**Hand-over after the visit to the theatre hire company**

They need an 8 inch, 2 kW Fresnel stage spotlight with barn doors. It lights actors and scenery with a soft-edged beam, and the barn doors cut off spill. We expect to sell 1,500 a year.

**It must fit**
- Their lamp: 120 V, 2,000 W halogen, G38 base, 11.1 mm pins at 38.1 mm centres, filament 127 mm above the base.
- Their spare lenses: 203 mm across, focal length 127 mm.
- Dimmer circuits of 120 V and 20 A with NEMA L5-20 outlets and an earth.
- Steel pipe from 33.4 to 60.3 mm outside. Crews tighten pipe fixings to 15 N m.
- Accessories with a 257 mm face, with at most 3 mm of play. They must not fall out when the beam points straight down.

**In use**
- It aims from level to straight down and pans through at least 300 degrees. With the barn doors on, the nose must not drop when the tilt lock is loosened.
- One hand takes the beam from narrow to wide with no more than 30 N. The setting holds when the beam points straight down.
- Each barn-door leaf swings at least 90 degrees and stays where it is put. Spill at the corners must be cut too.
- The lamp is changed without tools, with the spotlight on its pipe.
- It burns for hours at full power, indoors and dry, and is aimed while lit.

**Size and mass**
- At most 370 mm across without the barn doors, because they hang close together.
- At most 14 kg with the barn doors.

The maker builds stage lighting. Tooling for the large pieces must stay modest at this volume, and assembly is by hand at a bench.

# The design

**What the lamp, the crew and the pipe ask for**

The lamp draws 2,000 / 120 = 16.7 A and turns nearly all of it into heat, so the housing must breathe without leaking light. The crew's 15 N m on an M12 screw gives 15 / (0.2 × 0.012) = 6.2 kN. That far exceeds the 120 N of weight, so it sizes the clamp. The barn doors, about 2.5 kg, hang well ahead of the tilt axis. I estimate 8.6 N m of nose weight, which sizes the tilt brake.

**Moving the lamp, not the lens**

The beam widens as lamp and lens approach each other. Moving the lens would carry the barn doors too: 3.15 kg over 84 mm shifts the balance by 2.6 N m. The lamp carriage weighs about 0.9 kg and shifts it by 0.7 N m, so the lamp moves.

A steel sled carries the socket, a spherical reflector and a heat shield. It runs on four PTFE guides in tracks formed in the housing sides. A screw of 4 mm lead would need 21 turns for the 84 mm stroke. A lever does it in one 66 degree sweep, and the ends of its slot in the rear cover stop it.

Disc springs squeeze the lever on a brake lining with 660 N. At a friction of 0.35 and a mean radius of 10.4 mm, that holds 2.4 N m. Pointing down, the carriage pulls at most 9 N × 65 mm / cos² 33° = 0.8 N m. At the knob, 185 mm out, the hand needs 13 N, or about 18 N when it also lifts the carriage. A square-necked bolt keyed in the lever lets one socket set the tension from below.

**A hot box that breathes but stays dark**

A folded sheet box would need separate tracks, ribs and screw plates. Aluminium extrusions include all three. Each side is split into an upper and a lower section, which keeps the dies smaller; the upper stands in a groove of the lower.

The top and floor panels are 84 mm wide behind 72 mm openings, so they overlap the edges by 6 mm. The 10 mm gaps give 2 × 10 × 210 = 4,200 mm² for air at the bottom and the same at the top. Two shallow pressed steel covers close the ends. A black shield stands behind the rear vents, and its wings shade the tilt brakes.

**A nose that mustn't drop**

A lock handle alone would let go of all 8.6 N m when loosened. So one pivot is a shoulder screw with five disc springs, squeezed 1.65 mm to 1,480 N. Its lining holds 1,480 × 0.35 × 21.2 mm = 11 N m at all times. A T-handle locks the other pivot: 6 N m on M8 gives 3.75 kN and about 28 N m.

The yoke is 5 × 30 mm steel bar. At its 13 mm centre hole, 60 N × 134.5 mm on 71 mm³ gives 114 MPa, against a yield of 355 MPa.

**One clamp for every pipe**

A hinged collar grips one pipe size and would have to be stocked in several. An open toothed hook with a slanted screw takes the whole range. On 33.4 mm pipe the screw's tip must reach 78 mm from its boss, and the screw is 80 mm long. A counterbore swallows the unthreaded run-out under its head.

The yoke hangs on a turned pin in the clamp. A side screw runs in the pin's groove, so it keeps the pin in and also locks pan.

**Reaching the lamp and holding accessories**

The lens sits in a spun steel door, hinged at one side and held by a spring plunger. With the door open, the lamp tilts out through the 188 mm opening.

Three die-cast clips at the bottom and sides form two slots, one for colour frames and one for the barn doors. The top stays open, so accessories drop in. A thumb screw there holds only if someone tightens it. A sprung flap locks on its own tab, and its tongue brakes the barn doors against turning about the beam.

**Leaves that stay put and close the corners**

Four plain leaves leave the corners open. The top and bottom leaves therefore each carry two extension leaves that fan out.

All leaves hinge on 5 mm rods in a 305 mm square. Hardened straps pinch the rods with an estimated 640 N each. Two straps with two contacts each hold 2 × 2 × 640 × 0.15 × 2.5 mm = 0.96 N m. A level side leaf in 1.2 mm aluminium needs about 0.6 N m; in steel of that thickness it would need 1.8 N m and fall.

**Wiring outside the lamp chamber**

The silicone cord ends at a porcelain block in a vented box on the rear cover. From there 250 °C leads run in a glass sleeve to the sled, with slack for the stroke. Earth bonds the cover and the sled.

**Making 1,500 a year**

- Sides, top and floor are extruded, with 2 mm walls and open screw ports.
- Door, ring and reflector are spun, which needs only simple formers and generous radii.
- Sled, shields, box and leaves are cut flat, and bent where needed, with holes kept clear of the bends.
- The clamp body is sand-cast in ductile iron with draft from its middle plane.
- The hanger pin and the tilt discs are turned.
- Lens, lamp, socket, plunger, handles, linings, disc springs, wiring parts and fasteners are bought.

**Order of assembly**

1. Latch bracket and hinge leaf go on the front cover, then the lower sides.
2. The floor slides in with its lever and the finished carriage. The lamp, upper sides and top panel follow.
3. The rear cover closes the box, with its shield, handle and wiring; then comes the terminal box.
4. Yoke, tilt hardware, knob, plunger, lens door and clamp follow.
5. The barn doors drop in, and the safety flap goes on last.

**Check against the brief**

- Lamp, lens and supply: met. The earth path from the rear cover to the painted sides, front cover and door runs through screws, rivets and hinge pins without toothed washers; to be tested. The cover screws need toothed washers, and the door a bare earth braid of its own, as the front cover may get too hot for the 250 °C leads.
- Pipe 33.4 to 60.3 mm: met at nominal sizes, with 78 of the screw's 80 mm and a mouth of about 62 mm. Casting tolerances can use up both margins and have to be worked out.
- 15 N m on the pipe screw: met by estimate with a dry screw, with about 175 MPa in the hook against a yield of 250 MPa for EN-GJS-400-15 (the grade is still to be set); to be proof-tested. The top edge of the hub's bore would begin to yield locally at about 19 N m, or 14 N m with an oiled screw (0.15 instead of 0.2). This margin is too thin overhead; as a taller hub would narrow the mouth, a wider one has to be worked out, at some cost in mass.
- Accessory play: met across the beam, 1 mm each side, 2 mm in all, and along it for the barn doors, 1 mm at the clips and about 2 mm at the top edge. Missed along the beam for colour frames: their slot is 10.8 mm wide, so a 1.5 mm frame can move about 9 mm. A ledge in each clip must narrow the slot to at most 1.5 + 3 / 3 = 2.5 mm, as the top edge, which no clip holds, can rock up to three times as far as the clips allow. The hire company's frames are to be measured first. Retention pointing down: met by the flap and clips, whose fingers overlap the flange by at least 3 mm.
- Tilt: met, from 38 degrees above level to past straight down, with the top leaf straight ahead or folded in.
- Pan: about one turn before the cord stops it; to be tested.
- Nose held with the lock loose: 11 against 8.6 N m; to be tested hot. The price is about (11 + 8.6) / 0.185 = 106 N at the rear handle to raise the beam.
- Focus: met by calculation, 13 to 18 N, and it holds pointing down.
- Leaves: each swings over 200 degrees alone, so travel is met. Holding is met by estimate on dry rods; grease takes most of the margin, and the strap nuts then need drawing down. The extensions' springs hold 2 × 125 N × 0.15 × 3.7 mm = 0.14 N m against 0.1 N m; to be tested hot. Corner cut-off is to be tested in the beam.
- Barn doors turning about the beam: the flap's brake holds an estimated 1.5 N m against 1.2 N m with one side leaf folded in; to be tested.
- Lamp change without tools: met by the geometry. Latch and socket lever work by hand, and with the beam set narrow the 214 mm lamp lifts clear of its socket and tilts out top first.
- Width: met, 327 of 370 mm over the T-handle and shoulder screw.
- Mass: about 12 kg by estimate; to be weighed.
- Tooling: three extrusion dies, one forming tool for both covers and the clips' casting die are the main items; their cost isn't shown and has to be quoted.
- Hours at full power: to be tested, the socket's temperature above all. I estimate 185 °C on the skin and up to 290 °C on the front cover, so a lit spotlight may be touched only at its handles and focus knob. How hot these get is to be tested too; if too hot to hold, they need insulating spacers. The leaves and extensions are set while lit, so they need heat-proof grips, whose weight eats into the margins of the straps, the extensions' springs, the tilt brake and the flap's brake.
- The hanger pin has no spanner flats. Its head needs them, so that the pin can be held while the one bolt that carries the yoke is tightened. The torque is to be set by test, as the bolt's full preload could crush the pin's narrow end.
- There is no wire guard before the lens. The door needs one to catch hot glass if the lens breaks; it costs some light.
- The leaves don't fold flat over each other, and the focus lever's slot in the rear cover stays open, about 150 × 6 mm; if it leaks light in a test, a baffle has to be worked out.

The model that follows has none of this yet. All six changes hold up its release: five for safety, and the clips' ledge because their die is costly to alter later.

design.py (build123d, millimetres) builds the pieces and their assembly, and ends with product, the parts list, where each made piece names the folder of its shop programs. Its other words: bodies: what moves as one, the first standing still; joins: how the copies of a body hold; joints: a tree, each at 0 in the pose drawn; loops: pins that close a linkage; springs: their two ends; cables: drawn only; order: each copy with the way it comes from, and how far; show: about six seconds of the product at work; stands: false if it is held, hung or bolted down; mounted: what a wall, door or bench holds; along: threaded on before the wire is fixed; yearly: how many are made in a year; spec: the ratings, loads, sizes and flows of such a product; turn: leaves its place by turning; aside: pushed off its place meanwhile. Part 1 of 2:

FILE: design.py
"""8 inch, 2 kW Fresnel stage spotlight with yoke, C-clamp and eight-leaf barn doors."""
from functools import cache
from math import asin, atan, cos, degrees, isclose, radians, sin, sqrt, tan

from build123d import *


PIVOT_HEIGHT, TILT, PAN = 343, 20, 10
LEAF_OPEN = {"top": 52, "left": 130, "bottom": 5, "right": 96}  # at the rod, from straight ahead
FAN_IN = [27, 23, 24, 26]  # extensions: top lower, top upper, bottom lower, bottom upper
BOLT_BACK, HANGER_RISE = 10, 16  # pipe bolt's head off its boss, hanger pin's head off the hub

# Housing: x right, y up, z along the beam, from the tilt axis
BODY_W, BODY_TOP, BODY_BOTTOM, BODY_R = 126, 143, -197, 28  # half width, heights, corner radius
BODY = [(77, BODY_TOP), (BODY_W, 76), (BODY_W, -95), (83, BODY_BOTTOM)]
SHELL_L, WALL, INSET = 210, 2, 5.5  # the shell lies INSET inside the covers' rims
SIDE_X, SEAM_Y, MOUTH = BODY_W - INSET, -72, 36  # side face, seam of the sides, half the top and bottom openings
SEAM_DEPTH, SEAM_PLAY = 4, 0.3  # the upper side stands in a groove of the lower
RIB_R, RIB_H, RIB_PITCH = 3, 1.5, 8
PANEL_W, AIR_GAP, PANEL_PORT_X = 84, 10, 25  # air comes in along both edges of the floor and leaves along those of the top
TOP_Y = BODY_TOP - INSET - WALL - AIR_GAP
FLOOR_Y = BODY_BOTTOM + INSET + 2 * WALL + AIR_GAP
PORT_D, PORT_DROP = 3.3, 4.5  # screw ports for 4.2 tapping screws
UPPER_PORTS, LOWER_PORTS = [(58, 133), (116, 58), (116, -58)], [(116, -84), (96.2, -140)]
COVER_T, COVER_RIM, COVER_BEND = 1.5, 11, 3
COVER_Z = SHELL_L / 2 + COVER_T
BOSS_TOP_R, BOSS_FOOT_R, APERTURE = 98, 104, 188  # raised middle of both covers
VENT_W, VENT_PITCH, VENT_R = 5, 12, 74
SHIELD_T, SHIELD_D, SHIELD_ARM, SHIELD_RIVET_R = 1, 176, 16, 112
LINER_X, LINER_L, LINER_W, LINER_NECK = 108.5, 168, 130, 50  # wings of the light shield, between the lamp and the sides
GRAB_X, GRAB_Y, GRAB_H = 60, 110, 50  # rear handle
BOX_Y, BOX_L, BOX_W, BOX_H, BOX_T, BOX_EAR = -129, 130, 42, 30, 1, 17  # terminal box, outside the lamp chamber
BOX_SCREWS = [(side * (BOX_L + BOX_EAR + BOX_T) / 2, 0) for side in (-1, 1)]
BUSH_AT, BLOCK_AT, EARTH_AT, GLAND_AT = (-52, 0), (-8, 0), (34, -6), (44, 0)  # from the box's middle, seen from behind
LEAD_D, LEAD_R, LOOP_R, LOOP_RISE = 3.5, 12, 15, 22  # the leads bend on over 3 d in the box, and rise round the P-clip on the sled

# Lens door: z from its back
DOOR_R, DOOR_T, DOOR_L, DOOR_FLARE, DOOR_BEND = 119, 1, 39, 3.5, 2
LENS_D, LENS_RIM, LENS_EDGE, LENS_STEP, LENS_RINGS = 203, 7, 2, 5, 7
LENS_CLIP_T, LENS_CLIP_W, LENS_CLIP_R, LENS_SCREW_R, LENS_CLIP_AT = 0.5, 10, 2, 108.5, (90, 210, 330)
LENS_PLAY = 0.5  # room for the glass's tolerance and for heat
SLOT_D, SLOT_PLAY, SLOT_SIDE, FLANGE_T, FLANGE_Z = 257, 1, 0.5, 1.5, 53.5  # 257 mm (10 1/8 inch) accessory face
CLIP_W, CLIP_BACK, CLIP_BOSS, CLIP_SCREW_X, CLIP_SCREW_Z, CLIP_AT = 38, 4, 9, 12, 28, (90, 180, 270)
CLIP_HEEL_Z = 12  # bears on the door, so that the load doesn't twist the screws in its wall
CLIP_SPLAY = degrees(asin(CLIP_SCREW_X / DOOR_R))
FINGER_T, DIVIDER_R, CLIP_ROOT_R, DRAFT = 3.2, 109, 0.6, 2
SAFETY_T, SAFETY_R, SAFETY_W, SAFETY_TOP, SAFETY_FROM, SAFETY_TO = 0.8, 1.5, 35, 142.3, 6, 60  # a flap over both slots
SAFETY_PIVOT, SAFETY_SCREWS, SAFETY_SLIDE, SAFETY_OPEN = (12, 134), (14, 28), 3.5, 110
TONGUE_W, TONGUE_SLIT, TONGUE_SLOPE, TONGUE_FREE = 12, 1.2, 24, 9  # brakes the barn doors' flange, also when that lies on the bottom clip
MOUNT_T, MOUNT_W, MOUNT_FROM, MOUNT_TO, MOUNT_TOP = 1.5, 19, 7, 35, 139
TAB_W, LOCK_TAB_X, STOP_TAB_X, LOCK_DEPTH, LOCK_PLAY = 5, 33, 20, 3, 0.3
SAFETY_COIL_WIRE, SAFETY_COIL_D, SAFETY_COIL_L, SAFETY_COIL_FREE = 0.6, 6, SAFETY_W - 2 * SAFETY_T - MOUNT_W, 20
PIVOT_PIN_D, PIVOT_PIN_GRIP = 4, 36  # clevis pins of the door and the safety clip
HINGE_X, HINGE_L, HINGE_T, HINGE_BORE, HINGE_PLAY, HINGE_CURL, KNUCKLE_L = -124, 104, 2, PIVOT_PIN_D + 0.15, 0.5, 270, 17.5
HINGE_RIVETS, HINGE_EDGE_R = [(-108, 30), (-110, -22)], 106  # staggered, so that the heads of the two leaves miss each other
DOOR_GAP = HINGE_BORE + 2 * HINGE_T
BOSS_H = DOOR_GAP - HINGE_PLAY  # the door never binds on the cover beside its hinge
LATCH_AT, LATCH_Z, LATCH_PIN, LATCH_THREAD, LATCH_HOLE_D = 41, 14, 6, 20, 12.5
LATCH_REACH, LATCH_BEVEL = 3.5, 30  # the closing door rides up the pin's bevel
STRIKE_D, STRIKE_PLAY = 9, 0.75  # the pin's hole in the door is wide enough for its sag, and close behind the pin
LATCH_R = DOOR_R - LATCH_REACH + LATCH_PIN + LATCH_THREAD  # where the plunger's hexagon seats
BRACKET_T, BRACKET_W, BRACKET_RIVETS = 4, 32, [(117, 8), (117, -8)]

# Lamp carriage: x right, y back, z up, from the filament
LIGHT_CENTRE, PIN_D, PIN_PITCH, PIN_L = 127, 11.1, 38.1, 29  # G38 mogul bipost
SOCKET_W, SOCKET_D, SOCKET_H, SOCKET_EAR, SOCKET_SCREW_X, MICA_T = 76, 40, 34, 8, 45, 1
SLED_T, SLED_W, SLED_FRONT, SLED_BACK, SLED_PLAY, TRACK_PLAY = 2, 168, 24, 92, 0.5, 0.3  # play of the guides at each side, above and below
GUIDE_L, GUIDE_H, GUIDE_BACK, GUIDE_JAW, GUIDE_NOTCH, GUIDE_PINCH, GUIDE_Y = 32, 5, 3, 5, 1.5, 0.05, (-5, 73)
GUIDE_X, TRACK_DEPTH = SLED_W / 2 - GUIDE_NOTCH, 5
POST_W, POST_ROOT, POST_TOP, POST_RELIEF = 40, 55, 15, 3
SLED_TOP = -LIGHT_CENTRE - SOCKET_H - MICA_T
SHADE_T, SHADE_R, SHADE_W, SHADE_FRONT, SHADE_Z, SHADE_RIVETS = 1, 1.5, 150, 19, -121, [(-12, -108), (12, -108)]  # heat shield over terminals and leads
MIRROR_R, MIRROR_D, MIRROR_FLAT, MIRROR_T = 62, 110, 24, 0.8
MIRROR_DEPTH = sqrt(MIRROR_R**2 - (MIRROR_FLAT / 2) ** 2)
POST_Y = MIRROR_DEPTH + MIRROR_T
SPOT_Y, STROKE = 5, 84  # at spot the filament is in the lens's focus, 127 behind it
SLED_Y = SPOT_Y - STROKE / 2
DRIVE_AT, DRIVE_D, DRIVE_SPACER, BOND_AT, LEAD_CLIP_AT = (-53, 45), 8.5, 7, (-70, 20), (-50, 66)
LEVER_X, LEVER_T, LEVER_W, LEVER_L, LEVER_SKEW, LEVER_HUB, PAD_T = 12, 4, 18, 185, 5, 30, 1.5
LEVER_Y, LEVER_Z, LEVER_ARM = DRIVE_AT[1] + SLED_Y, FLOOR_Y + PAD_T, LEVER_X - DRIVE_AT[0]
LEVER_SQUARE = 6.6  # takes the neck of an ISO 8678 M6 bolt, so that the tension nut is set from below alone
LEVER_SWING = degrees(asin(STROKE / 2 / sqrt(LEVER_ARM**2 + (STROKE / 2) ** 2)))

# Yoke and clamp
YOKE_T, YOKE_W, YOKE_IN, YOKE_H, YOKE_TAIL, YOKE_BEND, YOKE_SPARE, YOKE_HOLE, HANDLE_HOLE = 5, 30, 132, 294, 28, 12, 104, 10.5, 8.5
FACING_D, FACING_T, SPIGOT_D, SPIGOT_H = 53, 2, 32, 1.1  # a narrow ring, so that it brakes at a large radius
DISC_D, DISC_T, DISC_EDGE, DISC_SCREWS = 55, YOKE_IN - SIDE_X - FACING_T, 1, PolarLocations(20, 3).locations
SHOULDER_L, TILT_WASHER_T, TILT_SPRINGS = 16, 4, 5  # the shoulder's length sets the brake
HANGER_D, HANGER_PLAY, HANGER_HEAD, HANGER_HEAD_H, HANGER_EDGE, HANGER_TAP, HANGER_DRILL = 17, 0.2, 22, 5, 0.5, 21, 27
HUB_D, HUB_FROM, HUB_TO, PAN_SCREW_Z, PAN_BOSS = 38, 13, 43, 28, 22
SHANK_D, SHANK_L = HANGER_D - HANGER_PLAY, HUB_TO + HANGER_RISE
NECK_D, NECK_W, NECK_Z = 14, 7, PAN_SCREW_Z + HANGER_RISE  # with the pin hanging, the pan screw runs in this groove and keeps it down
HOOK_W, HOOK_Y, HOOK_Z, HOOK_T, HOOK_BACK, TOOTH_PITCH = 24, 30, 117, 9, 12, 6  # for 33 to 60 mm pipe
HOOK_REACH, HOOK_LIP = 54, 7  # the lip keeps the loose clamp on its pipe, and lets the largest pipe seat in the teeth
HOOK_RIB, RIB_DEPTH, RIB_ROOT_R = 13, 20, 1.5  # bears 15 N m on the pipe bolt
NUT_D, NUT_L, NUT_Y = 24, 21, -55  # boss of the pipe bolt, which aims at the hook's corner
RUN_OUT, RELIEF_D, RELIEF_L = 5.3, 13, 5.5  # a counterbore takes the run-out of the bolt's thread, so that it closes on the smallest pipe

# Barn doors: z from the back of the flange
SQUARE, ROD_D, ROD_BEND, ROD_GAP, ROD_Z = 305, 5, 7.5, 0.5, 31.5
RING_T, RING_HOLE, RING_NECK = 1, 230, 119
EYE_R, EYE_WIRE, EYE_LEAN = 8.5, 4, 40
LEAF_T, LEAF_R, LUG_FROM, LUG_TO, LUG_D = 1.2, 7, 68, 133, 18
ROOT_W = SQUARE / 2 - ROD_BEND  # roots and straps reach the corners of the frame, which keep the leaves from sliding
ROOT_L, ROOT_NOTCH, ROOT_BEND, ROOT_R = 19, 5, 50, 1.5  # the crank sets the side leaves outside the edges of the other two
SIDE_LEAF = [(ROOT_W, 0), (ROOT_W, 2), (194, 53), (194, 305)]
TAPERED_LEAF = [(ROOT_W, 0), (ROOT_W, 66), (76, 303)]
EXT_T, EXT_PIVOT, EXT_SPACER, EXT_TAB_HOLE = 1, (127, 50), 1.2, (0, 265)
EXTENSION = [(25, 12), (7, 273), (-7, 273), (-7, 256), (-73, 245), (-141, 222), (-13, -16), (12, -14)]
COIL_WIRE, COIL_D, COIL_L, COIL_FREE = 1.6, 9, 9.3, 11.5  # presses each extension on its leaf with 125 N
STRAP_T, STRAP_L, STRAP_CUT, STRAP_SLOPE, STRAP_FREE, STRAP_HOLES = 1, 64, 12, 48, 4, [(-15, -10.5), (15, -10.5)]
STRAP_GAP, STRAP_HEEL = 0.6, 3.3  # the foot stands clear of the leaf on its heel
BACKING_T, BACKING_L, BACKING_W = 2, 40, 22  # takes the pinch of a strap off the soft leaf
STRAP_X = ROOT_W - STRAP_L / 2


def both_sides(half):
    return [*half, *[(-x, y) for x, y in reversed(half)]]


# Bent and spun sections: the corners of their middle lines
LENS_CLIP_X, LENS_CLIP_Z = (LENS_D + LENS_CLIP_T) / 2 + LENS_PLAY, LENS_RIM + LENS_PLAY + LENS_CLIP_T / 2
LENS_CLIP = [(113, LENS_CLIP_T / 2), (LENS_CLIP_X, LENS_CLIP_T / 2), (LENS_CLIP_X, LENS_CLIP_Z), (96, LENS_CLIP_Z)]
TONGUE_TOP, TONGUE_X = SAFETY_TOP - SAFETY_T / 2, FLANGE_Z + FLANGE_T / 2
TONGUE_LOW = (SLOT_D + SAFETY_T) / 2 - (SAFETY_R + SAFETY_T / 2) * (1 / cos(radians(TONGUE_SLOPE)) - 1)
TONGUE_ROOT = TONGUE_X - (TONGUE_TOP - TONGUE_LOW) / tan(radians(TONGUE_SLOPE))
TONGUE = [(TONGUE_ROOT - 2, TONGUE_TOP), (TONGUE_ROOT, TONGUE_TOP), (TONGUE_X, TONGUE_LOW), (TONGUE_X + 5, TONGUE_LOW + 5 * tan(radians(TONGUE_SLOPE)))]
CHANNEL = both_sides([((SAFETY_W - SAFETY_T) / 2, RING_NECK + 3), ((SAFETY_W - SAFETY_T) / 2, TONGUE_TOP)])
MOUNT_Y = (MOUNT_W - MOUNT_T) / 2
MOUNT = both_sides([(MOUNT_Y, MOUNT_TOP), (MOUNT_Y, DOOR_R + MOUNT_T / 2)])
LOCK_TAB = [(LOCK_TAB_X - 4, -MOUNT_Y), (LOCK_TAB_X, -MOUNT_Y), (LOCK_TAB_X, -MOUNT_W / 2 - LOCK_DEPTH)]
STOP_TAB = [(STOP_TAB_X - 4, MOUNT_Y), (STOP_TAB_X, MOUNT_Y), (STOP_TAB_X, MOUNT_W / 2 + SAFETY_COIL_L - SAFETY_SLIDE)]
LINER = both_sides([(LINER_X, -LINER_L), (LINER_X, SHIELD_T / 2)])
BOX_HAT = both_sides([(BOX_L / 2 + BOX_EAR, BOX_T / 2), ((BOX_L - BOX_T) / 2, BOX_T / 2), ((BOX_L - BOX_T) / 2, BOX_H - BOX_T / 2)])
BOX_SIDES = both_sides([((BOX_W - BOX_T) / 2, 0.5), ((BOX_W - BOX_T) / 2, BOX_H - BOX_T / 2)])
SHADE = [(SHADE_FRONT, SHADE_Z), (POST_Y - SHADE_T / 2, SHADE_Z), (POST_Y - SHADE_T / 2, SHADE_Z + 22)]
BRACKET = [(109, BRACKET_T / 2), (LATCH_R - BRACKET_T / 2, BRACKET_T / 2), (LATCH_R - BRACKET_T / 2, 35)]
STRAP_FOOT = (STRAP_T - ROD_D) / 2 + STRAP_GAP
STRAP_PEAK = (ROD_D + STRAP_T) / 2 / cos(radians(STRAP_SLOPE))
STRAP_RUN = (STRAP_PEAK - STRAP_FOOT) / tan(radians(STRAP_SLOPE))
STRAP = [(-LUG_D, STRAP_FOOT - STRAP_GAP), (STRAP_HEEL - LUG_D, STRAP_FOOT), (-STRAP_RUN, STRAP_FOOT), (0, STRAP_PEAK),
         (0.9 * STRAP_RUN, STRAP_FOOT + 0.1 * (STRAP_PEAK - STRAP_FOOT))]
DOOR_MID, RING_LIP = DOOR_R - DOOR_T / 2, (SQUARE - ROD_D - RING_T) / 2
DOOR = [(APERTURE / 2, DOOR_T / 2), (DOOR_MID, DOOR_T / 2), (DOOR_MID, DOOR_L - DOOR_T / 2), (DOOR_R + DOOR_FLARE, DOOR_L - DOOR_T / 2)]
RING = [(RING_HOLE / 2, RING_T / 2), (RING_NECK + RING_T / 2, RING_T / 2), (RING_NECK + RING_T / 2, 9), (RING_LIP, 19), (RING_LIP, ROD_Z - FLANGE_T + 0.5)]
RING_RADII = [2.5, 2.5, 8]
UP = (Align.CENTER, Align.CENTER, Align.MIN)
DOWN = (Align.CENTER, Align.CENTER, Align.MAX)


def middle_line(corners, radius):
    with BuildLine() as middle:
        FilletPolyline(corners, radius=radius)
    return middle.line


def strip(corners, bend, thickness, width, plane=Plane.XZ):
    with BuildPart() as bent:
        with BuildSketch(plane):
            trace(middle_line(corners, bend + thickness / 2).edges(), thickness)
        extrude(amount=width / 2, both=True)
    return bent.part


def spun(middle, thickness):
    with BuildPart() as shell:
        with BuildSketch(Plane.XZ):
            trace(middle.edges(), thickness)
        revolve(axis=Axis.Z)
    return shell.part


# ---- Housing
@cache
def outline(inset=0):
    with BuildSketch() as body:
        Polygon(*both_sides(BODY)[::-1], align=None)
        fillet(body.vertices(), BODY_R)
        if inset:
            offset(amount=-inset)
    return body.sketch


def with_ports(walls, ports):
    """Adds screw ports (centre, direction of the open side) to a section, and extrudes it."""
    with BuildPart() as profile:
        with BuildSketch():
            add(walls)
            for centre, facing in ports:
                with Locations(Location(centre, facing)):
                    Circle(PORT_D / 2 + WALL)
                    Circle(PORT_D / 2, mode=Mode.SUBTRACT)
                    Polygon((0, 0), (4, -2.3), (4, 2.3), align=None, mode=Mode.SUBTRACT)
        extrude(amount=SHELL_L / 2, both=True)
    return profile.part


def ribbed_wall(low, high, rib_runs):
    """The right wall between two heights; a run of ribs starts near a point and goes down."""
    path = outline(INSET + RIB_R - RIB_H).wire()
    with BuildSketch() as wall:
        add(outline(INSET))
        for start, count in rib_runs:
            first = path.param_at_point(path.closest_points((*start, 0))[0])
            with Locations([path @ ((first - n * RIB_PITCH / path.length) % 1) for n in range(count)]):
                Circle(RIB_R)
        add(outline(INSET + WALL), mode=Mode.SUBTRACT)
        with Locations((MOUTH, low)):
            Rectangle(BODY_W, high - low, align=(Align.MIN, Align.MIN), mode=Mode.INTERSECT)
    return wall.sketch


def make_upper_side():
    wall = ribbed_wall(SEAM_Y, BODY_TOP, [((48, 136), 17), ((119, -36), 4)])
    with BuildPart() as side:
        add(with_ports(wall, zip(UPPER_PORTS, (270, 180, 180))))
        with Locations(Plane.YZ.offset(SIDE_X)):
            Hole(6, 2 * WALL)
            with Locations(*DISC_SCREWS):
                Hole(2.75, 2 * WALL)
    return side.part


def make_lower_side():
    fork, track = WALL / 2 + RIB_H, GUIDE_H + 2 * TRACK_PLAY
    with BuildSketch() as wall:
        with Locations((GUIDE_X + GUIDE_BACK + SLED_PLAY - TRACK_DEPTH, SLED_TOP - SLED_T / 2)):  # track of the sled
            Rectangle(BODY_W, track + 2 * WALL, align=(Align.MIN, Align.CENTER))
            Rectangle(TRACK_DEPTH, track, align=(Align.MIN, Align.CENTER), mode=Mode.SUBTRACT)
        add(outline(INSET + WALL / 2), mode=Mode.INTERSECT)
        add(ribbed_wall(BODY_BOTTOM, SEAM_Y - SEAM_PLAY, [((119, -82), 13)]))
        with Locations((SIDE_X - WALL / 2, SEAM_Y - SEAM_PLAY)):  # groove for the upper side
            Polygon(*both_sides([(WALL / 2, -2 * WALL), (fork, -1), (fork, SEAM_DEPTH)]), align=None)
            Rectangle(WALL + 2 * SEAM_PLAY, SEAM_DEPTH, align=(Align.CENTER, Align.MIN), mode=Mode.SUBTRACT)
    return with_ports(wall.sketch, zip(LOWER_PORTS, (180, 157)))


def make_top_panel():
    with BuildSketch() as plate:
        RectangleRounded(PANEL_W, WALL, 0.6, align=(Align.CENTER, Align.MAX))
    return with_ports(plate.sketch, [((x, -PORT_DROP), 270) for x in (-PANEL_PORT_X, PANEL_PORT_X)])


LEVER_HOLE = Location((LEVER_X, 0, -LEVER_Y), (-90, 0, 0))


def make_floor_panel():
    with BuildPart() as panel:
        add(make_top_panel())
        with Locations(LEVER_HOLE):
            Hole(3.1, 2 * WALL)
    return panel.part


TRACK_SCREWS = both_sides(LOWER_PORTS)  # in close holes, which set the width of the sled's track
SHELL_SCREWS = both_sides([(PANEL_PORT_X, TOP_Y - PORT_DROP), *UPPER_PORTS, (PANEL_PORT_X, FLOOR_Y - PORT_DROP)])
COVER_SCREWS = TRACK_SCREWS + SHELL_SCREWS
GRAB_SCREWS = [(-GRAB_X, GRAB_Y), (GRAB_X, GRAB_Y)]
LATCH_RIVETS = [tuple(Vector(p).rotate(Axis.Z, LATCH_AT))[:2] for p in BRACKET_RIVETS]
SHIELD_RIVETS = [tuple(p.position)[:2] for p in PolarLocations(SHIELD_RIVET_R, 3, 90)]
FRONT_HOLES = {APERTURE: [(0, 0)], 5: SHELL_SCREWS, 4.5: TRACK_SCREWS, 4.1: HINGE_RIVETS + LATCH_RIVETS}
UNDER_BOX = {16.3: [BUSH_AT], 5.5: [EARTH_AT], 5.4: [*BOX_SCREWS, BLOCK_AT]}
REAR_HOLES = {6.6: GRAB_SCREWS, 5: SHELL_SCREWS, 4.5: TRACK_SCREWS, 4.1: SHIELD_RIVETS,
              **{d: [(x, y + BOX_Y) for x, y in places] for d, places in UNDER_BOX.items()}}
VENTS = [(n * VENT_PITCH, round(sqrt(VENT_R**2 - (n * VENT_PITCH) ** 2))) for n in range(-5, 6)]  # height, half length


def lever_edge(side):
    """Where the focus lever's edge ends its slot, seen from behind."""
    angle = radians(LEVER_SKEW + side * LEVER_SWING)
    return (COVER_Z - LEVER_Y) * tan(angle) + side * LEVER_W / 2 / cos(angle) - LEVER_X


LEVER_SLOT = [(lever_edge(side), LEVER_Z + y) for side, y in ((-1, -1), (1, -1), (1, LEVER_T + 1), (-1, LEVER_T + 1))]

@cache
def cover_form(inset, depth=COVER_RIM):
    """The solid under a cover's outer face (inset 0) or inner face (inset COVER_T)."""
    shift = inset * tan(atan(BOSS_H / (BOSS_FOOT_R - BOSS_TOP_R)) / 2)
    with BuildPart() as form:
        with BuildSketch(Plane.XY.offset(-inset)):
            add(outline(inset))
        extrude(amount=inset - depth)
        fillet(form.edges().group_by(Axis.Z)[-1], COVER_BEND + COVER_T - inset)
        with BuildSketch(Plane.XZ):
            Polygon((0, -inset), (BOSS_FOOT_R - shift, -inset), (BOSS_TOP_R - shift, BOSS_H - inset), (0, BOSS_H - inset), align=None)
        revolve(axis=Axis.Z)
        foot, top = form.edges().filter_by(GeomType.CIRCLE).filter_by(lambda e: e.radius > BOSS_TOP_R - 2).sort_by(Axis.Z)
        fillet(foot, COVER_BEND + inset)
        fillet(form.edges().group_by(Axis.Z)[-1], COVER_BEND + COVER_T - inset)
    return form.part


def cover(holes):
    with BuildPart() as pan:
        add(cover_form(0))
        add(cover_form(COVER_T), mode=Mode.SUBTRACT)
        for d, places in holes.items():
            with Locations(*places):
                Hole(d / 2)
    return pan.part


def make_front_cover():
    return cover(FRONT_HOLES)


def make_rear_cover():
    with BuildPart() as rear:
        add(cover(REAR_HOLES))
        with BuildSketch():
            for y, half in VENTS:
                with Locations((0, y)):
                    SlotCenterToCenter(2 * half, VENT_W)
            Polygon(*LEVER_SLOT, align=None)
        extrude(amount=COVER_RIM, both=True, mode=Mode.SUBTRACT)
    return rear.part


def shield_plate():
    with BuildSketch() as plate:
        Circle(SHIELD_D / 2)
        with PolarLocations(SHIELD_RIVET_R / 2, 3, 90):
            SlotCenterToCenter(SHIELD_RIVET_R, SHIELD_ARM)
        with Locations(*SHIELD_RIVETS):
            Circle(2.05, mode=Mode.SUBTRACT)
    return plate.sketch


WING_L = LINER_L - 3


def make_light_shield():
    with BuildPart() as shield:
        extrude(shield_plate(), SHIELD_T)
        add(strip(LINER, SHIELD_T, SHIELD_T, LINER_NECK))
        with Locations((-LINER_X, 0, -LINER_L), (LINER_X, 0, -LINER_L)):
            Box(SHIELD_T, LINER_W, WING_L, align=UP)
    return shield.part


BOX_BACK_L, BOX_BACK_W = BOX_L - 4 * BOX_T, BOX_W - 4 * BOX_T  # between the bends
BOX_VENT_L, BOX_VENT_W, BOX_VENT_Z, BOX_VENTS = 14, 3, 14, GridLocations(9, 0, 13, 1).locations


def make_terminal_box():
    with BuildPart() as box:
        add(strip(BOX_HAT, BOX_T, BOX_T, BOX_BACK_W))
        add(strip(BOX_SIDES, BOX_T, BOX_T, BOX_BACK_L, Plane.YZ))
        with BuildSketch(Plane.XZ.shift_origin((0, 0, BOX_VENT_Z))):
            with Locations(*BOX_VENTS):
                SlotOverall(BOX_VENT_L, BOX_VENT_W, rotation=90)
        extrude(amount=BOX_W, both=True, mode=Mode.SUBTRACT)
        for d, places in ((4.5, BOX_SCREWS), (20.3, [GLAND_AT])):
            with Locations(*places):
                Hole(d / 2)
    return box.part


# ---- Lamp carriage
POST = [(POST_ROOT, SLED_TOP - SLED_T / 2), (POST_Y + SLED_T / 2, SLED_TOP - SLED_T / 2), (POST_Y + SLED_T / 2, POST_TOP)]
SOCKET_SCREWS = [(-SOCKET_SCREW_X, 0), (SOCKET_SCREW_X, 0)]


def sled_plate():
    with BuildSketch() as plate:
        with Locations((0, (SLED_BACK - SLED_FRONT) / 2)):
            RectangleRounded(SLED_W, SLED_FRONT + SLED_BACK, 1)
        with Locations(*both_sides([(SLED_W / 2, y) for y in GUIDE_Y])):
            Rectangle(2 * GUIDE_NOTCH, GUIDE_L + 1, mode=Mode.SUBTRACT)
        with Locations((0, POST_ROOT)):
            Rectangle(POST_W + 2 * POST_RELIEF, SLED_BACK, align=(Align.CENTER, Align.MIN), mode=Mode.SUBTRACT)
        for d, places in ((5.4, SOCKET_SCREWS), (5.5, [DRIVE_AT, BOND_AT, LEAD_CLIP_AT])):
            with Locations(*places):
                Circle(d / 2, mode=Mode.SUBTRACT)
    return plate.sketch


def make_sled():
    with BuildPart() as sled:
        extrude(Pos(0, 0, SLED_TOP) * sled_plate(), -SLED_T)
        add(strip(POST, SLED_T, SLED_T, POST_W, Plane.YZ))
        with Locations(Plane.XZ.offset(-POST_Y)):
            Hole(2.25, SLED_T)
            with Locations(*SHADE_RIVETS):
                Hole(2.05, SLED_T)
    return sled.part


def make_sled_guide():  # clips over the sled's edge, in a notch
    with BuildPart() as guide:
        with BuildSketch():
            with Locations(((GUIDE_BACK - GUIDE_JAW) / 2, 0)):
                RectangleRounded(GUIDE_BACK + GUIDE_JAW, GUIDE_H, 0.8)
            Rectangle(GUIDE_JAW, SLED_T - GUIDE_PINCH, align=(Align.MAX, Align.CENTER), mode=Mode.SUBTRACT)
        extrude(amount=GUIDE_L / 2, both=True)
    return guide.part


def make_heat_shield():
    with BuildPart() as shade:
        add(strip(SHADE, SHADE_R, SHADE_T, SHADE_W, Plane.YZ))
        with Locations(Plane.XZ), Locations(*SHADE_RIVETS):
            Hole(2.05)
    return shade.part


def reflector_line():
    radius = MIRROR_R + MIRROR_T / 2
    flat = (sqrt(radius**2 - (POST_Y - MIRROR_T / 2) ** 2), MIRROR_T / 2)
    with BuildLine() as middle:
        Line((2.25, MIRROR_T / 2), flat)
        RadiusArc(flat, (MIRROR_D / 2, POST_Y - sqrt(radius**2 - (MIRROR_D / 2) ** 2)), -radius)
        fillet(middle.vertices().sort_by(Axis.X)[1], 8)
    return middle.line


def make_reflector():
    return spun(reflector_line(), MIRROR_T)


def make_focus_lever():
    reach = LEVER_ARM / cos(radians(LEVER_SWING))
    grip = Vector(0, LEVER_L).rotate(Axis.Z, LEVER_SKEW)
    with BuildPart() as lever:
        with BuildSketch():
            Circle(LEVER_HUB / 2)
            SlotCenterPoint((-reach / 2, 0), (-reach, 0), LEVER_W)
            SlotCenterPoint(grip / 2, grip, LEVER_W)
            SlotCenterPoint((-(reach + LEVER_ARM) / 2, 0), (-reach - 1, 0), DRIVE_D + 0.5, mode=Mode.SUBTRACT)
            Rectangle(LEVER_SQUARE, LEVER_SQUARE, mode=Mode.SUBTRACT)
            with Locations(grip):
                Circle(3.1, mode=Mode.SUBTRACT)
        extrude(amount=LEVER_T)
    return lever.part


def make_lamp():  # G38 base
    with BuildPart() as lamp:
        with Locations((0, 0, -90)):
            Cylinder(16, 148, align=UP)
        fillet(lamp.edges().sort_by(Axis.Z)[-1], 14)
        with BuildSketch(Plane.XY.offset(-LIGHT_CENTRE)):
            SlotOverall(64, 33)
        extrude(amount=38)
        with Locations((-PIN_PITCH / 2, 0, -LIGHT_CENTRE), (PIN_PITCH / 2, 0, -LIGHT_CENTRE)):
            Cylinder(PIN_D / 2, PIN_L, align=DOWN)
    return lamp.part


TERMINALS = [(x, SOCKET_D / 2, SOCKET_H / 2) for x in (-PIN_PITCH / 2, PIN_PITCH / 2)]


def make_socket():  # G38
    with BuildPart() as socket:
        add(plate_with_ears(SOCKET_EAR))
        Box(SOCKET_W, SOCKET_D, SOCKET_H, align=UP)
        with Locations(*TERMINALS):
            Box(10, 12, 10)
        with Locations((SOCKET_W / 2 + 1, 10, 14)):
            Box(2, 10, 45, align=UP)  # locking lever, which is pulled forward along the socket's end
        with Locations((-PIN_PITCH / 2, 0, SOCKET_H), (PIN_PITCH / 2, 0, SOCKET_H)):
            Hole(PIN_D / 2, PIN_L + 2)
    return socket.part


def plate_with_ears(thickness):
    with BuildPart() as plate:
        with BuildSketch():
            RectangleRounded(2 * SOCKET_SCREW_X + 14, SOCKET_D, 5)
            with Locations(*SOCKET_SCREWS):
                Circle(2.25, mode=Mode.SUBTRACT)
        extrude(amount=thickness)
    return plate.part


# ---- Lens door
CLIP_HOLES = [Rot(0, 0, a + s * CLIP_SPLAY) * Pos(0, 0, CLIP_SCREW_Z) * Rot(-90, 0, 0) for a in CLIP_AT for s in (-1, 1)]
SAFETY_HOLES = [Pos(0, 0, z) * Rot(-90, 0, 0) for z in SAFETY_SCREWS]
LATCH_HOLE = Rot(0, 0, LATCH_AT) * Pos(0, 0, LATCH_Z) * Rot(0, 90, 0)
STRIKE = LATCH_HOLE * Pos(STRIKE_PLAY - (STRIKE_D - LATCH_PIN) / 2, 0, 0)
DOOR_WALL_HOLES = [*[(place, 4.5) for place in CLIP_HOLES + SAFETY_HOLES], (STRIKE, STRIKE_D)]  # radial, outward
LENS_SCREWS = [tuple(Vector(LENS_SCREW_R, 0).rotate(Axis.Z, a))[:2] for a in LENS_CLIP_AT]
DOOR_RIVETS = [(x, -y) for x, y in HINGE_RIVETS]
DOOR_SEAT_HOLES = {3.4: LENS_SCREWS, 4.1: DOOR_RIVETS}


def door_line():
    return middle_line(DOOR, DOOR_BEND + DOOR_T / 2)


def make_door():
    with BuildPart() as door:
        add(spun(door_line(), DOOR_T))
        for d, places in DOOR_SEAT_HOLES.items():
            with Locations(*places):
                Hole(d / 2, DOOR_T)
        for place, d in DOOR_WALL_HOLES:
            with Locations(place * Pos(0, 0, DOOR_R)):
                Hole(d / 2, 2 * DOOR_T)
    return door.part


def make_lens():
    ring = (APERTURE / 2) / (LENS_RINGS + 1)
    with BuildPart() as lens:
        with BuildSketch(Plane.XZ) as profile:
            with BuildLine():
                Polyline((0, LENS_RIM + LENS_STEP), (0, 0), (LENS_D / 2, 0), (LENS_D / 2, LENS_RIM), (APERTURE / 2, LENS_RIM))
                for n in range(LENS_RINGS + 1, 2, -1):
                    Polyline((n * ring, LENS_RIM), ((n - 1) * ring + 0.5, LENS_RIM + LENS_STEP), ((n - 1) * ring, LENS_RIM))
                TangentArc((0, LENS_RIM + LENS_STEP), (2 * ring, LENS_RIM), tangent=(1, 0))
            make_face()
            fillet(profile.vertices().group_by(Axis.X)[-1], LENS_EDGE)
        revolve(axis=Axis.Z)
    return lens.part


def make_lens_clip():
    with BuildPart() as clip:
        add(strip(LENS_CLIP, LENS_CLIP_R, LENS_CLIP_T, LENS_CLIP_W))
        with Locations((LENS_SCREW_R, 0)):
            Hole(1.7)
    return clip.part


CLIP_FLOOR = SLOT_D / 2 + SLOT_PLAY
CLIP_FROM, CLIP_TO = CLIP_HEEL_Z - 6, FLANGE_Z + FLANGE_T + SLOT_SIDE + FINGER_T


@cache
def clip_casting():
    """Drawn as on top of the door: y points outward."""
    floor = Plane.XZ.offset(-CLIP_FLOOR)
    with BuildPart() as clip:
        with BuildSketch(floor):
            with Locations((0, (CLIP_FROM + CLIP_TO) / 2)):
                RectangleRounded(CLIP_W + 3, CLIP_TO - CLIP_FROM + 2, 2)
        extrude(amount=-CLIP_BACK, taper=DRAFT)
        fingers = ((CLIP_TO - FINGER_T / 2, RING_NECK + 3, CLIP_W - 4), (FLANGE_Z - SLOT_SIDE - FINGER_T / 2, DIVIDER_R, 16))
        for z, tip, tip_w in fingers:
            for y, w in ((CLIP_FLOOR, CLIP_W), (max(tip + 2, DOOR_R), CLIP_W - 2), (tip, tip_w)):
                with BuildSketch(Plane.XZ.offset(-y)):
                    with Locations((0, z)):
                        Rectangle(w, FINGER_T - 2 * (CLIP_FLOOR - y) * tan(radians(DRAFT)))
            loft(ruled=True)
        with BuildSketch(floor):
            with Locations((-CLIP_SCREW_X - 0.5, CLIP_SCREW_Z), (CLIP_SCREW_X + 0.5, CLIP_SCREW_Z), (0, CLIP_HEEL_Z)):
                Circle(CLIP_BOSS / 2 + 0.4)
        extrude(amount=CLIP_FLOOR - DOOR_R + 2, taper=DRAFT)
        roots = clip.faces().filter_by_position(Axis.Y, CLIP_FLOOR - 0.01, CLIP_FLOOR + 0.01)[0].inner_wires()
        fillet([edge for wire in roots for edge in wire.edges()], CLIP_ROOT_R)
        Cylinder(DOOR_R, DOOR_L, align=UP, mode=Mode.SUBTRACT)
    return clip.part


CLIP_TAPS = [Rot(0, 0, s * CLIP_SPLAY) * Pos(0, DOOR_R, CLIP_SCREW_Z) * Rot(90, 0, 0) for s in (-1, 1)]


def make_accessory_clip():
    with BuildPart() as clip:
        add(clip_casting())
        with Locations(*CLIP_TAPS):
            Hole(2)
    return clip.part


# The safety clip and its mount: x along the beam from the door's back, z out from the beam's axis
CHEEK_TOP, FINGER_X = SAFETY_TOP - SAFETY_T - SAFETY_R, FLANGE_Z + FLANGE_T + SLOT_SIDE
CHEEK_EDGE = [(SAFETY_FROM, CLIP_FLOOR - 2.5), (DOOR_L - 3, CLIP_FLOOR - 2.5), (DOOR_L - 1, CLIP_FLOOR - 0.5), (FINGER_X, CLIP_FLOOR - 0.5),
              (FINGER_X + 0.5, CHANNEL[0][1]), (SAFETY_TO, CHANNEL[0][1])]


def cheek(locked):
    """Its edge stops frames and flange, its finger hooks over the flange, and its window takes the mount's tab."""
    with BuildSketch() as side:
        Polygon(*CHEEK_EDGE, (SAFETY_TO, CHEEK_TOP), (SAFETY_FROM, CHEEK_TOP), align=None)
        fillet(side.vertices().filter_by(lambda v: v.Y < CHEEK_TOP - 1), 0.5)
        with Locations(SAFETY_PIVOT):
            Circle(PIVOT_PIN_D / 2 + 0.1, mode=Mode.SUBTRACT)
        if locked:
            with Locations((LOCK_TAB_X - MOUNT_T / 2, SAFETY_PIVOT[1])):
                Rectangle(2 * (MOUNT_T + LOCK_PLAY), TAB_W + 2 * LOCK_PLAY, mode=Mode.SUBTRACT)
    return side.sketch


def make_safety_clip():  # pushed sideways off its tab, it flips back clear of both slots
    length = SAFETY_TO - SAFETY_FROM
    with BuildPart() as clip:
        with Locations((SAFETY_FROM + length / 2, 0)):
            add(strip(CHANNEL, SAFETY_R, SAFETY_T, length, Plane.YZ))
        split(bisect_by=Plane.XY.offset(CHEEK_TOP))
        for side in (-1, 1):
            extrude(Plane.XZ.offset(-side * CHANNEL[0][0]) * cheek(side < 0), SAFETY_T / 2, both=True)
        with Locations((TONGUE[0][0], 0, TONGUE_TOP)):
            Box(length, TONGUE_W + 2 * TONGUE_SLIT, SAFETY_T, align=(Align.MIN, Align.CENTER, Align.CENTER), mode=Mode.SUBTRACT)
        add(strip(TONGUE, SAFETY_R, SAFETY_T, TONGUE_W))
    return clip.part


def make_safety_mount():  # one ear's tab locks the clip, the other's ends its sideways travel
    with BuildPart() as mount:
        with Locations(((MOUNT_FROM + MOUNT_TO) / 2, 0)):
            add(strip(MOUNT, MOUNT_T, MOUNT_T, MOUNT_TO - MOUNT_FROM, Plane.YZ))
        for tab in (LOCK_TAB, STOP_TAB):
            with Locations((*tab[0], DOOR_R)):
                Box(MOUNT_TO, 3 * MOUNT_T, MOUNT_TOP, align=(Align.MIN, Align.CENTER, Align.MIN), mode=Mode.SUBTRACT)
            add(strip(tab, MOUNT_T, MOUNT_T, TAB_W, Plane.XY.offset(SAFETY_PIVOT[1])))
        with Locations(*[(x, 0, DOOR_R + MOUNT_T) for x in SAFETY_SCREWS]):
            Hole(2.25, MOUNT_T)
        with Locations(Plane.XZ), Locations(SAFETY_PIVOT):
            Hole(PIVOT_PIN_D / 2 + 0.1)
    return mount.part


def make_safety_spring():
    return washer(SAFETY_COIL_D - 2 * SAFETY_COIL_WIRE, SAFETY_COIL_D, SAFETY_COIL_L)


KNUCKLES = [(low, low + KNUCKLE_L) for low in (-HINGE_L / 2, HINGE_L / 2 - 2 * KNUCKLE_L)]  # from, to; the other leaf, turned over, rests on them


def hinge_plate():
    with BuildSketch() as plate:
        with Locations((HINGE_X + DOOR_GAP / 2 + HINGE_PLAY, 0)):
            Rectangle(20, HINGE_L, align=(Align.MIN, Align.CENTER))
        Circle(HINGE_EDGE_R, mode=Mode.SUBTRACT)
        for low, high in KNUCKLES:
            with Locations((HINGE_X, low)):
                Rectangle(DOOR_GAP, high - low, align=(Align.MIN, Align.MIN))
        with Locations(*HINGE_RIVETS):
            Circle(2.05, mode=Mode.SUBTRACT)
    return plate.sketch


def make_hinge_leaf():
    with BuildPart() as leaf:
        extrude(hinge_plate(), HINGE_T)
        ends = leaf.faces().filter_by(Axis.X).group_by(Axis.X)[0]
        revolve(ends, Axis((HINGE_X, 0, DOOR_GAP / 2), (0, 1, 0)), HINGE_CURL)
    return leaf.part


PLUNGER_SEAT = Location((LATCH_R, 0, DOOR_GAP + LATCH_Z), (0, 90, 0))


def make_latch_bracket():
    with BuildPart() as bracket:
        add(strip(BRACKET, BRACKET_T, BRACKET_T, BRACKET_W))
        with Locations(*BRACKET_RIVETS):
            Hole(2.05)
        with Locations(PLUNGER_SEAT):
            Hole(LATCH_HOLE_D / 2, BRACKET_T)
    return bracket.part


# ---- Barn doors
def ring_line():
    return middle_line(RING, RING_RADII)


def make_ring():
    return spun(ring_line(), RING_T)


def make_hinge_frame():
    half = SQUARE / 2
    with BuildPart() as frame:
        with BuildLine() as path:
            FilletPolyline((ROD_GAP / 2, half), (half, half), (half, -half), (-half, -half), (-half, half), (-ROD_GAP / 2, half), radius=ROD_BEND)
        with BuildSketch(Plane.YZ.offset(ROD_GAP / 2)):
            with Locations((half, 0)):
                Circle(ROD_D / 2)
        sweep(path=path.wire())
    return frame.part


STRAP_SCREWS = [(side * STRAP_X + x, y) for side in (-1, 1) for x, y in STRAP_HOLES]

EXT_PIVOTS = [EXT_PIVOT, (-EXT_PIVOT[0], EXT_PIVOT[1])]


def leaf_blank(edge, notch=0):
    """The rod lies along x; two lugs reach behind it and carry the straps."""
    with BuildSketch() as blank:
        Polygon(*both_sides([(LUG_FROM - 4, notch), (LUG_FROM, -LUG_D), (LUG_TO, -LUG_D), *edge]), align=None)
        fillet([v for v in blank.vertices() if v.Y < ROOT_L - 1], 3)
        with Locations(*STRAP_SCREWS):
            Circle(1.7, mode=Mode.SUBTRACT)
    return blank.sketch


def side_root():
    return leaf_blank([(ROOT_W, 0), (ROOT_W, ROOT_L)], ROOT_NOTCH)


def side_panel():
    with BuildSketch() as panel:
        Polygon(*both_sides(SIDE_LEAF), align=None)
        fillet([v for v in panel.vertices() if v.Y > ROOT_L], LEAF_R)
    return panel.sketch


def make_side_leaf():
    crank = Axis((0, ROOT_L, LEAF_T + ROOT_R), (1, 0, 0))
    with BuildPart() as leaf:
        extrude(side_root(), LEAF_T)
        revolve(leaf.faces().sort_by(Axis.Y)[-1], crank, ROOT_BEND)
        extrude((Pos(0, ROOT_L) * side_panel()).rotate(crank, ROOT_BEND), LEAF_T)
    return leaf.part


def make_tapered_leaf():
    with BuildPart() as leaf:
        with BuildSketch() as blank:
            add(leaf_blank(TAPERED_LEAF))
            fillet([v for v in blank.vertices() if v.Y > ROOT_L], LEAF_R)
            with Locations(*EXT_PIVOTS):
                Circle(2.65, mode=Mode.SUBTRACT)
        extrude(amount=LEAF_T)
    return leaf.part


def make_extension():
    with BuildPart() as extension:
        with BuildSketch() as blank:
            Polygon(*EXTENSION, align=None)
            fillet([v for v in blank.vertices() if v.Y < 230], LEAF_R)
            fillet([v for v in blank.vertices() if v.Y > 270], 4)
            with Locations(EXT_TAB_HOLE):
                Circle(1.5, mode=Mode.SUBTRACT)
            Circle(2.65, mode=Mode.SUBTRACT)
        extrude(amount=EXT_T)
    return extension.part


def make_hinge_strap():  # free, it rises STRAP_FREE degrees less than it sits; its lock nuts draw the foot down and pinch the rod
    with BuildPart() as strap:
        add(strip(STRAP, ROD_D / 2, STRAP_T, STRAP_L, Plane.YZ))
        with Locations((-STRAP_L / 2, -LUG_D), (STRAP_L / 2, -LUG_D)):
            Box(STRAP_CUT * sqrt(2), STRAP_CUT * sqrt(2), 2 * ROD_D, rotation=(0, 0, 45), mode=Mode.SUBTRACT)
        with Locations(*STRAP_HOLES):
            Hole(1.7)
    return strap.part


def make_strap_backing():
    with BuildPart() as plate:
        with BuildSketch():
            with Locations((0, BACKING_W / 2 - LUG_D)):
                RectangleRounded(BACKING_L, BACKING_W, 2)
            with Locations(*STRAP_HOLES):
                Circle(1.7, mode=Mode.SUBTRACT)
        extrude(amount=BACKING_T)
    return plate.part


def make_pivot_spring():
    return washer(COIL_D - 2 * COIL_WIRE, COIL_D, COIL_L)


def make_flange():
    return washer(RING_HOLE, SLOT_D, FLANGE_T)


# ---- Suspension
YOKE_X, YOKE_TOP = YOKE_IN + YOKE_T / 2, YOKE_H - YOKE_T / 2
YOKE = both_sides([(YOKE_X, -YOKE_TAIL), (YOKE_X, YOKE_TOP)])
YOKE_HOLES = [(Location((side * (YOKE_IN + YOKE_T), 0, z), (0, side * 90, 0)), d)
              for side, pivot in ((-1, YOKE_HOLE), (1, HANDLE_HOLE)) for z, d in ((0, pivot), (YOKE_SPARE, YOKE_HOLE))]


def make_yoke():
    with BuildPart() as yoke:
        add(strip(YOKE, YOKE_BEND, YOKE_T, YOKE_W))
        for place, d in YOKE_HOLES:
            with Locations(place):
                Hole(d / 2, YOKE_T)
        with Locations((0, 0, YOKE_H)):
            Hole(6.5, YOKE_T)
    return yoke.part


def make_tilt_disc():
    with BuildPart() as disc:
        Cylinder(DISC_D / 2, DISC_T, align=UP)
        chamfer(disc.edges().group_by(Axis.Z)[-1], DISC_EDGE)
        Cylinder(SPIGOT_D / 2, DISC_T + SPIGOT_H, align=UP)
        Hole(4)
        with Locations(*DISC_SCREWS):
            Hole(2.5)
    return disc.part


def make_hanger_pin():
    with BuildPart() as pin:
        Cylinder(SHANK_D / 2, SHANK_L, align=UP)
        with Locations((0, 0, SHANK_L)):
            Cylinder(HANGER_HEAD / 2, HANGER_HEAD_H, align=UP)
        chamfer(pin.edges().group_by(Axis.Z)[0] + pin.edges().group_by(Axis.Z)[-1], HANGER_EDGE)
        with Locations((0, 0, NECK_Z - NECK_W / 2)):
            add(washer(NECK_D, HANGER_D, NECK_W), mode=Mode.SUBTRACT)
        add(turned((0, 0), (6, 0), (6, HANGER_TAP), (5.1, HANGER_TAP), (5.1, HANGER_DRILL - 1.9), (0, HANGER_DRILL)), mode=Mode.SUBTRACT)
    return pin.part


PIPE_BOLT_AXIS = Location((0, NUT_Y, NUT_Y + HOOK_Z - HOOK_Y), (-45, 0, 0))
PAN_SCREW_AXIS = Location((0, 0, PAN_SCREW_Z), (0, -90, 0))


@cache
def clamp_casting():
    """Parted at x = 0, with draft to both sides."""
    back, top, tip = HOOK_Y + HOOK_BACK, HOOK_Z + HOOK_T, HOOK_Y - HOOK_REACH
    hook = {(8, 38): 0, (HOOK_Y, 62): 28, (HOOK_Y, HOOK_Z): 14, (tip + 15, HOOK_Z): 12, (tip + 3, HOOK_Z - HOOK_LIP): 2.5,
            (tip - 1, HOOK_Z - 2): 3, (tip + 14, top): 17, (back, top): 23, (back, 50): 30, (11, 19): 0}  # corner: radius
    rib = {(8, 34): 0, (back - 3, 54): 17, (back - 3, top - 3): 20, (tip + 17, top - 5): 0, (tip + 25, top + 6): 8,
           (back + RIB_DEPTH, top + 6): 40, (back + RIB_DEPTH, 44): 30, (35, HUB_FROM + 1): 20, (8, HUB_FROM + 1): 0}
    web = {(-8, HUB_FROM + 2): 0, (-8, HUB_TO - 1): 0, (NUT_Y + 17, HUB_TO - 3): 0, (NUT_Y + 8, 28): 0, (NUT_Y + 22, HUB_FROM + 2): 10}
    teeth = [(HOOK_Y + 1, HOOK_Z - n * TOOTH_PITCH) for n in range(3, 8)] + [(HOOK_Y - n * TOOTH_PITCH, HOOK_Z + 1) for n in range(3, 6)]
    with BuildPart() as clamp:
        for corners, width in ((hook, HOOK_W), (rib, HOOK_RIB), (web, 21)):
            with BuildSketch(Plane.YZ) as side:
                Polygon(*corners, align=None)
                for corner, radius in corners.items():
                    if radius:
                        fillet(side.vertices().sort_by_distance(corner)[0], radius)
            half = extrude(amount=width / 2, mode=Mode.PRIVATE)
            add(half.solid().draft(half.faces().filter_by(Axis.X, reverse=True), Plane.YZ, DRAFT))
        with BuildSketch(Plane.YZ):
            with Locations(*teeth):
                Circle(2.4)
        extrude(amount=HOOK_W / 2, taper=DRAFT)
        mirror(about=Plane.YZ)
        with Locations((0, 0, HUB_FROM)):
            add(drafted_boss(HUB_D, HUB_TO - HUB_FROM))
        with Locations(PIPE_BOLT_AXIS):
            add(drafted_boss(NUT_D, NUT_L))
        with BuildSketch(Plane(PAN_SCREW_AXIS)):
            Circle(8.5)
        extrude(amount=PAN_BOSS, taper=2 * DRAFT)
        fillet([e for e in clamp.edges().filter_by(Plane.YZ) if isclose(abs(e.center().X), HOOK_RIB / 2) and e.is_interior], RIB_ROOT_R)
    return clamp.part


def drafted_boss(d, length):
    with BuildPart() as boss:
        Cylinder(d / 2, length, align=UP)
        with BuildSketch(Plane.YZ):
            Rectangle(2 * d, length, align=(Align.CENTER, Align.MIN))
        extrude(amount=d, both=True, taper=DRAFT / 2, mode=Mode.INTERSECT)
    return boss.part


def make_clamp_body():
    with BuildPart() as clamp:
        add(clamp_casting())
        Cylinder(HANGER_D / 2, HUB_TO + 1, align=UP, mode=Mode.SUBTRACT)
        with Locations(PIPE_BOLT_AXIS):
            Hole(6, NUT_L + 1)
            Hole(RELIEF_D / 2, RELIEF_L)
        with Locations(PAN_SCREW_AXIS):
            Cylinder(3, PAN_BOSS, align=UP, mode=Mode.SUBTRACT)
    return clamp.part


# ---- Bought parts
def washer(bore, d, thickness):
    with BuildPart() as ring:
        Cylinder(d / 2, thickness, align=UP)
        Hole(bore / 2)
    return ring.part


def pan_screw(d, length):
    head, height = {3: (5.6, 2.4), 4: (8, 3.1), 4.2: (8, 3.5), 5: (9.5, 3.7), 6: (12, 4.6)}[d]
    with BuildPart() as screw:
        Cylinder(head / 2, height, align=UP)
        fillet(screw.edges().group_by(Axis.Z)[-1], 0.55 * height)
        Cylinder(d / 2, length, align=DOWN)
        with Locations(Location((0, 0, height)), Location((0, 0, height), 90)):
            Box(head / 2, d / 5, height / 2, align=DOWN, mode=Mode.SUBTRACT)
    return screw.part


def flats(across, height, sides=6):
    with BuildPart() as head:
        with BuildSketch():
            RegularPolygon(across / 2, sides, major_radius=False)
        extrude(amount=height)
    return head.part


def bolt(d, length, across, height, sides=6):
    with BuildPart() as screw:
        add(flats(across, height, sides))
        Cylinder(d / 2, length, align=DOWN)
    return screw.part


def nut(d, across, height):
    with BuildPart() as hexagon:
        add(flats(across, height))
        Hole(d / 2)
    return hexagon.part


def rivet(d, grip):
    with BuildPart() as pin:
        with BuildSketch(Plane.XZ):
            with BuildLine():
                TangentArc((0, 0.6 * d), (0.875 * d, 0), tangent=(1, 0))
                Polyline((0.875 * d, 0), (d / 2, 0), (d / 2, -grip), (0.875 * d, -grip))
                TangentArc((0, -grip - 0.6 * d), (0.875 * d, -grip), tangent=(1, 0))
                Line((0, -grip - 0.6 * d), (0, 0.6 * d))
            make_face()
        revolve(axis=Axis.Z)
    return pin.part


def turned(*corners):
    with BuildPart() as body:
        with BuildSketch(Plane.XZ):
            Polygon(*corners, align=None)
        revolve(axis=Axis.Z)
    return body.part


LOCK_NUTS = {3: (5.5, 3.7), 4: (7, 4.2), 5: (8, 5.1), 6: (10, 6)}  # DIN 980, all metal: across flats, height
LEVER_SPRINGS, LEVER_SPRING_H = 3, 0.78  # each squeezed from 1.0 to 660 N
TILT_SPRING_H = (SHOULDER_L + SPIGOT_H - FACING_T - YOKE_T - TILT_WASHER_T) / TILT_SPRINGS  # each squeezed from 1.55 to 1480 N


def disc_spring(d, bore, thickness, height):
    return turned((d / 2, 0), (d / 2, thickness), (bore / 2, height), (bore / 2, height - thickness))


def in_series(seat, count, height):
    """The places of disc springs that are stacked turn about."""
    return [seat * (Pos(0, 0, (n + 1) * height) * FLIP if n % 2 else Pos(0, 0, n * height)) for n in range(count)]


def make_tilt_bolt():  # ISO 7379 shoulder screw, from the seat of its shoulder
    with BuildPart() as screw:
        add(turned((0, -13), (4, -13), (4, -2.8), (3.1, -2.8), (3.1, 0), (5, 0), (5, SHOULDER_L), (8, SHOULDER_L), (8, SHOULDER_L + 7), (0, SHOULDER_L + 7)))
        with Locations((0, 0, SHOULDER_L + 2.8)):
            add(flats(5, 4.2), mode=Mode.SUBTRACT)
    return screw.part


def make_lever_bolt():  # ISO 8678 M6x20: cup head and short square neck
    with BuildPart() as screw:
        with BuildSketch(Plane.XZ):
            with BuildLine():
                TangentArc((0, 3.6), (7.1, 0), tangent=(1, 0))
                Polyline((7.1, 0), (0, 0), (0, 3.6))
            make_face()
        revolve(axis=Axis.Z)
        Box(6.4, 6.4, 3, align=DOWN)
        Cylinder(3, 20, align=DOWN)
    return screw.part


def make_clevis_pin():
    r, groove = PIVOT_PIN_D / 2, -PIVOT_PIN_GRIP
    return turned((0, 1), (3, 1), (3, 0), (r, 0), (r, groove), (1.6, groove), (1.6, groove - 0.65), (r, groove - 0.65), (r, groove - 2), (0, groove - 2))


def make_e_clip():
    with BuildPart() as clip:
        add(washer(3.2, 7, 0.6))
        Box(4, 2.7, 0.6, align=(Align.MIN, Align.CENTER, Align.MIN), mode=Mode.SUBTRACT)
    return clip.part


def make_clinch_nut():
    return turned((2, -0.9), (2.7, -0.9), (2.7, 0), (3.95, 0), (3.95, 2), (2, 2))


def make_drive_pin():  # a cap screw, whose head runs in the lever's slot
    with BuildPart() as screw:
        Cylinder(DRIVE_D / 2, 5, align=UP)
        Cylinder(2.5, 16, align=DOWN)
        with Locations((0, 0, 2.5)):
            add(flats(4, 2.5), mode=Mode.SUBTRACT)
    return screw.part


LEAD_EYE = (14, 0, 6.6)  # from the P-clip's screw
LUG_MOUTH = (16, 0, 2.4)  # from a ring terminal's hole
SLEEVE_END, CORES = 8, [Pos(Vector(2.1, 0).rotate(Axis.Z, a)) for a in (60, -60, 180)]  # neutral, live and earth in the sleeve
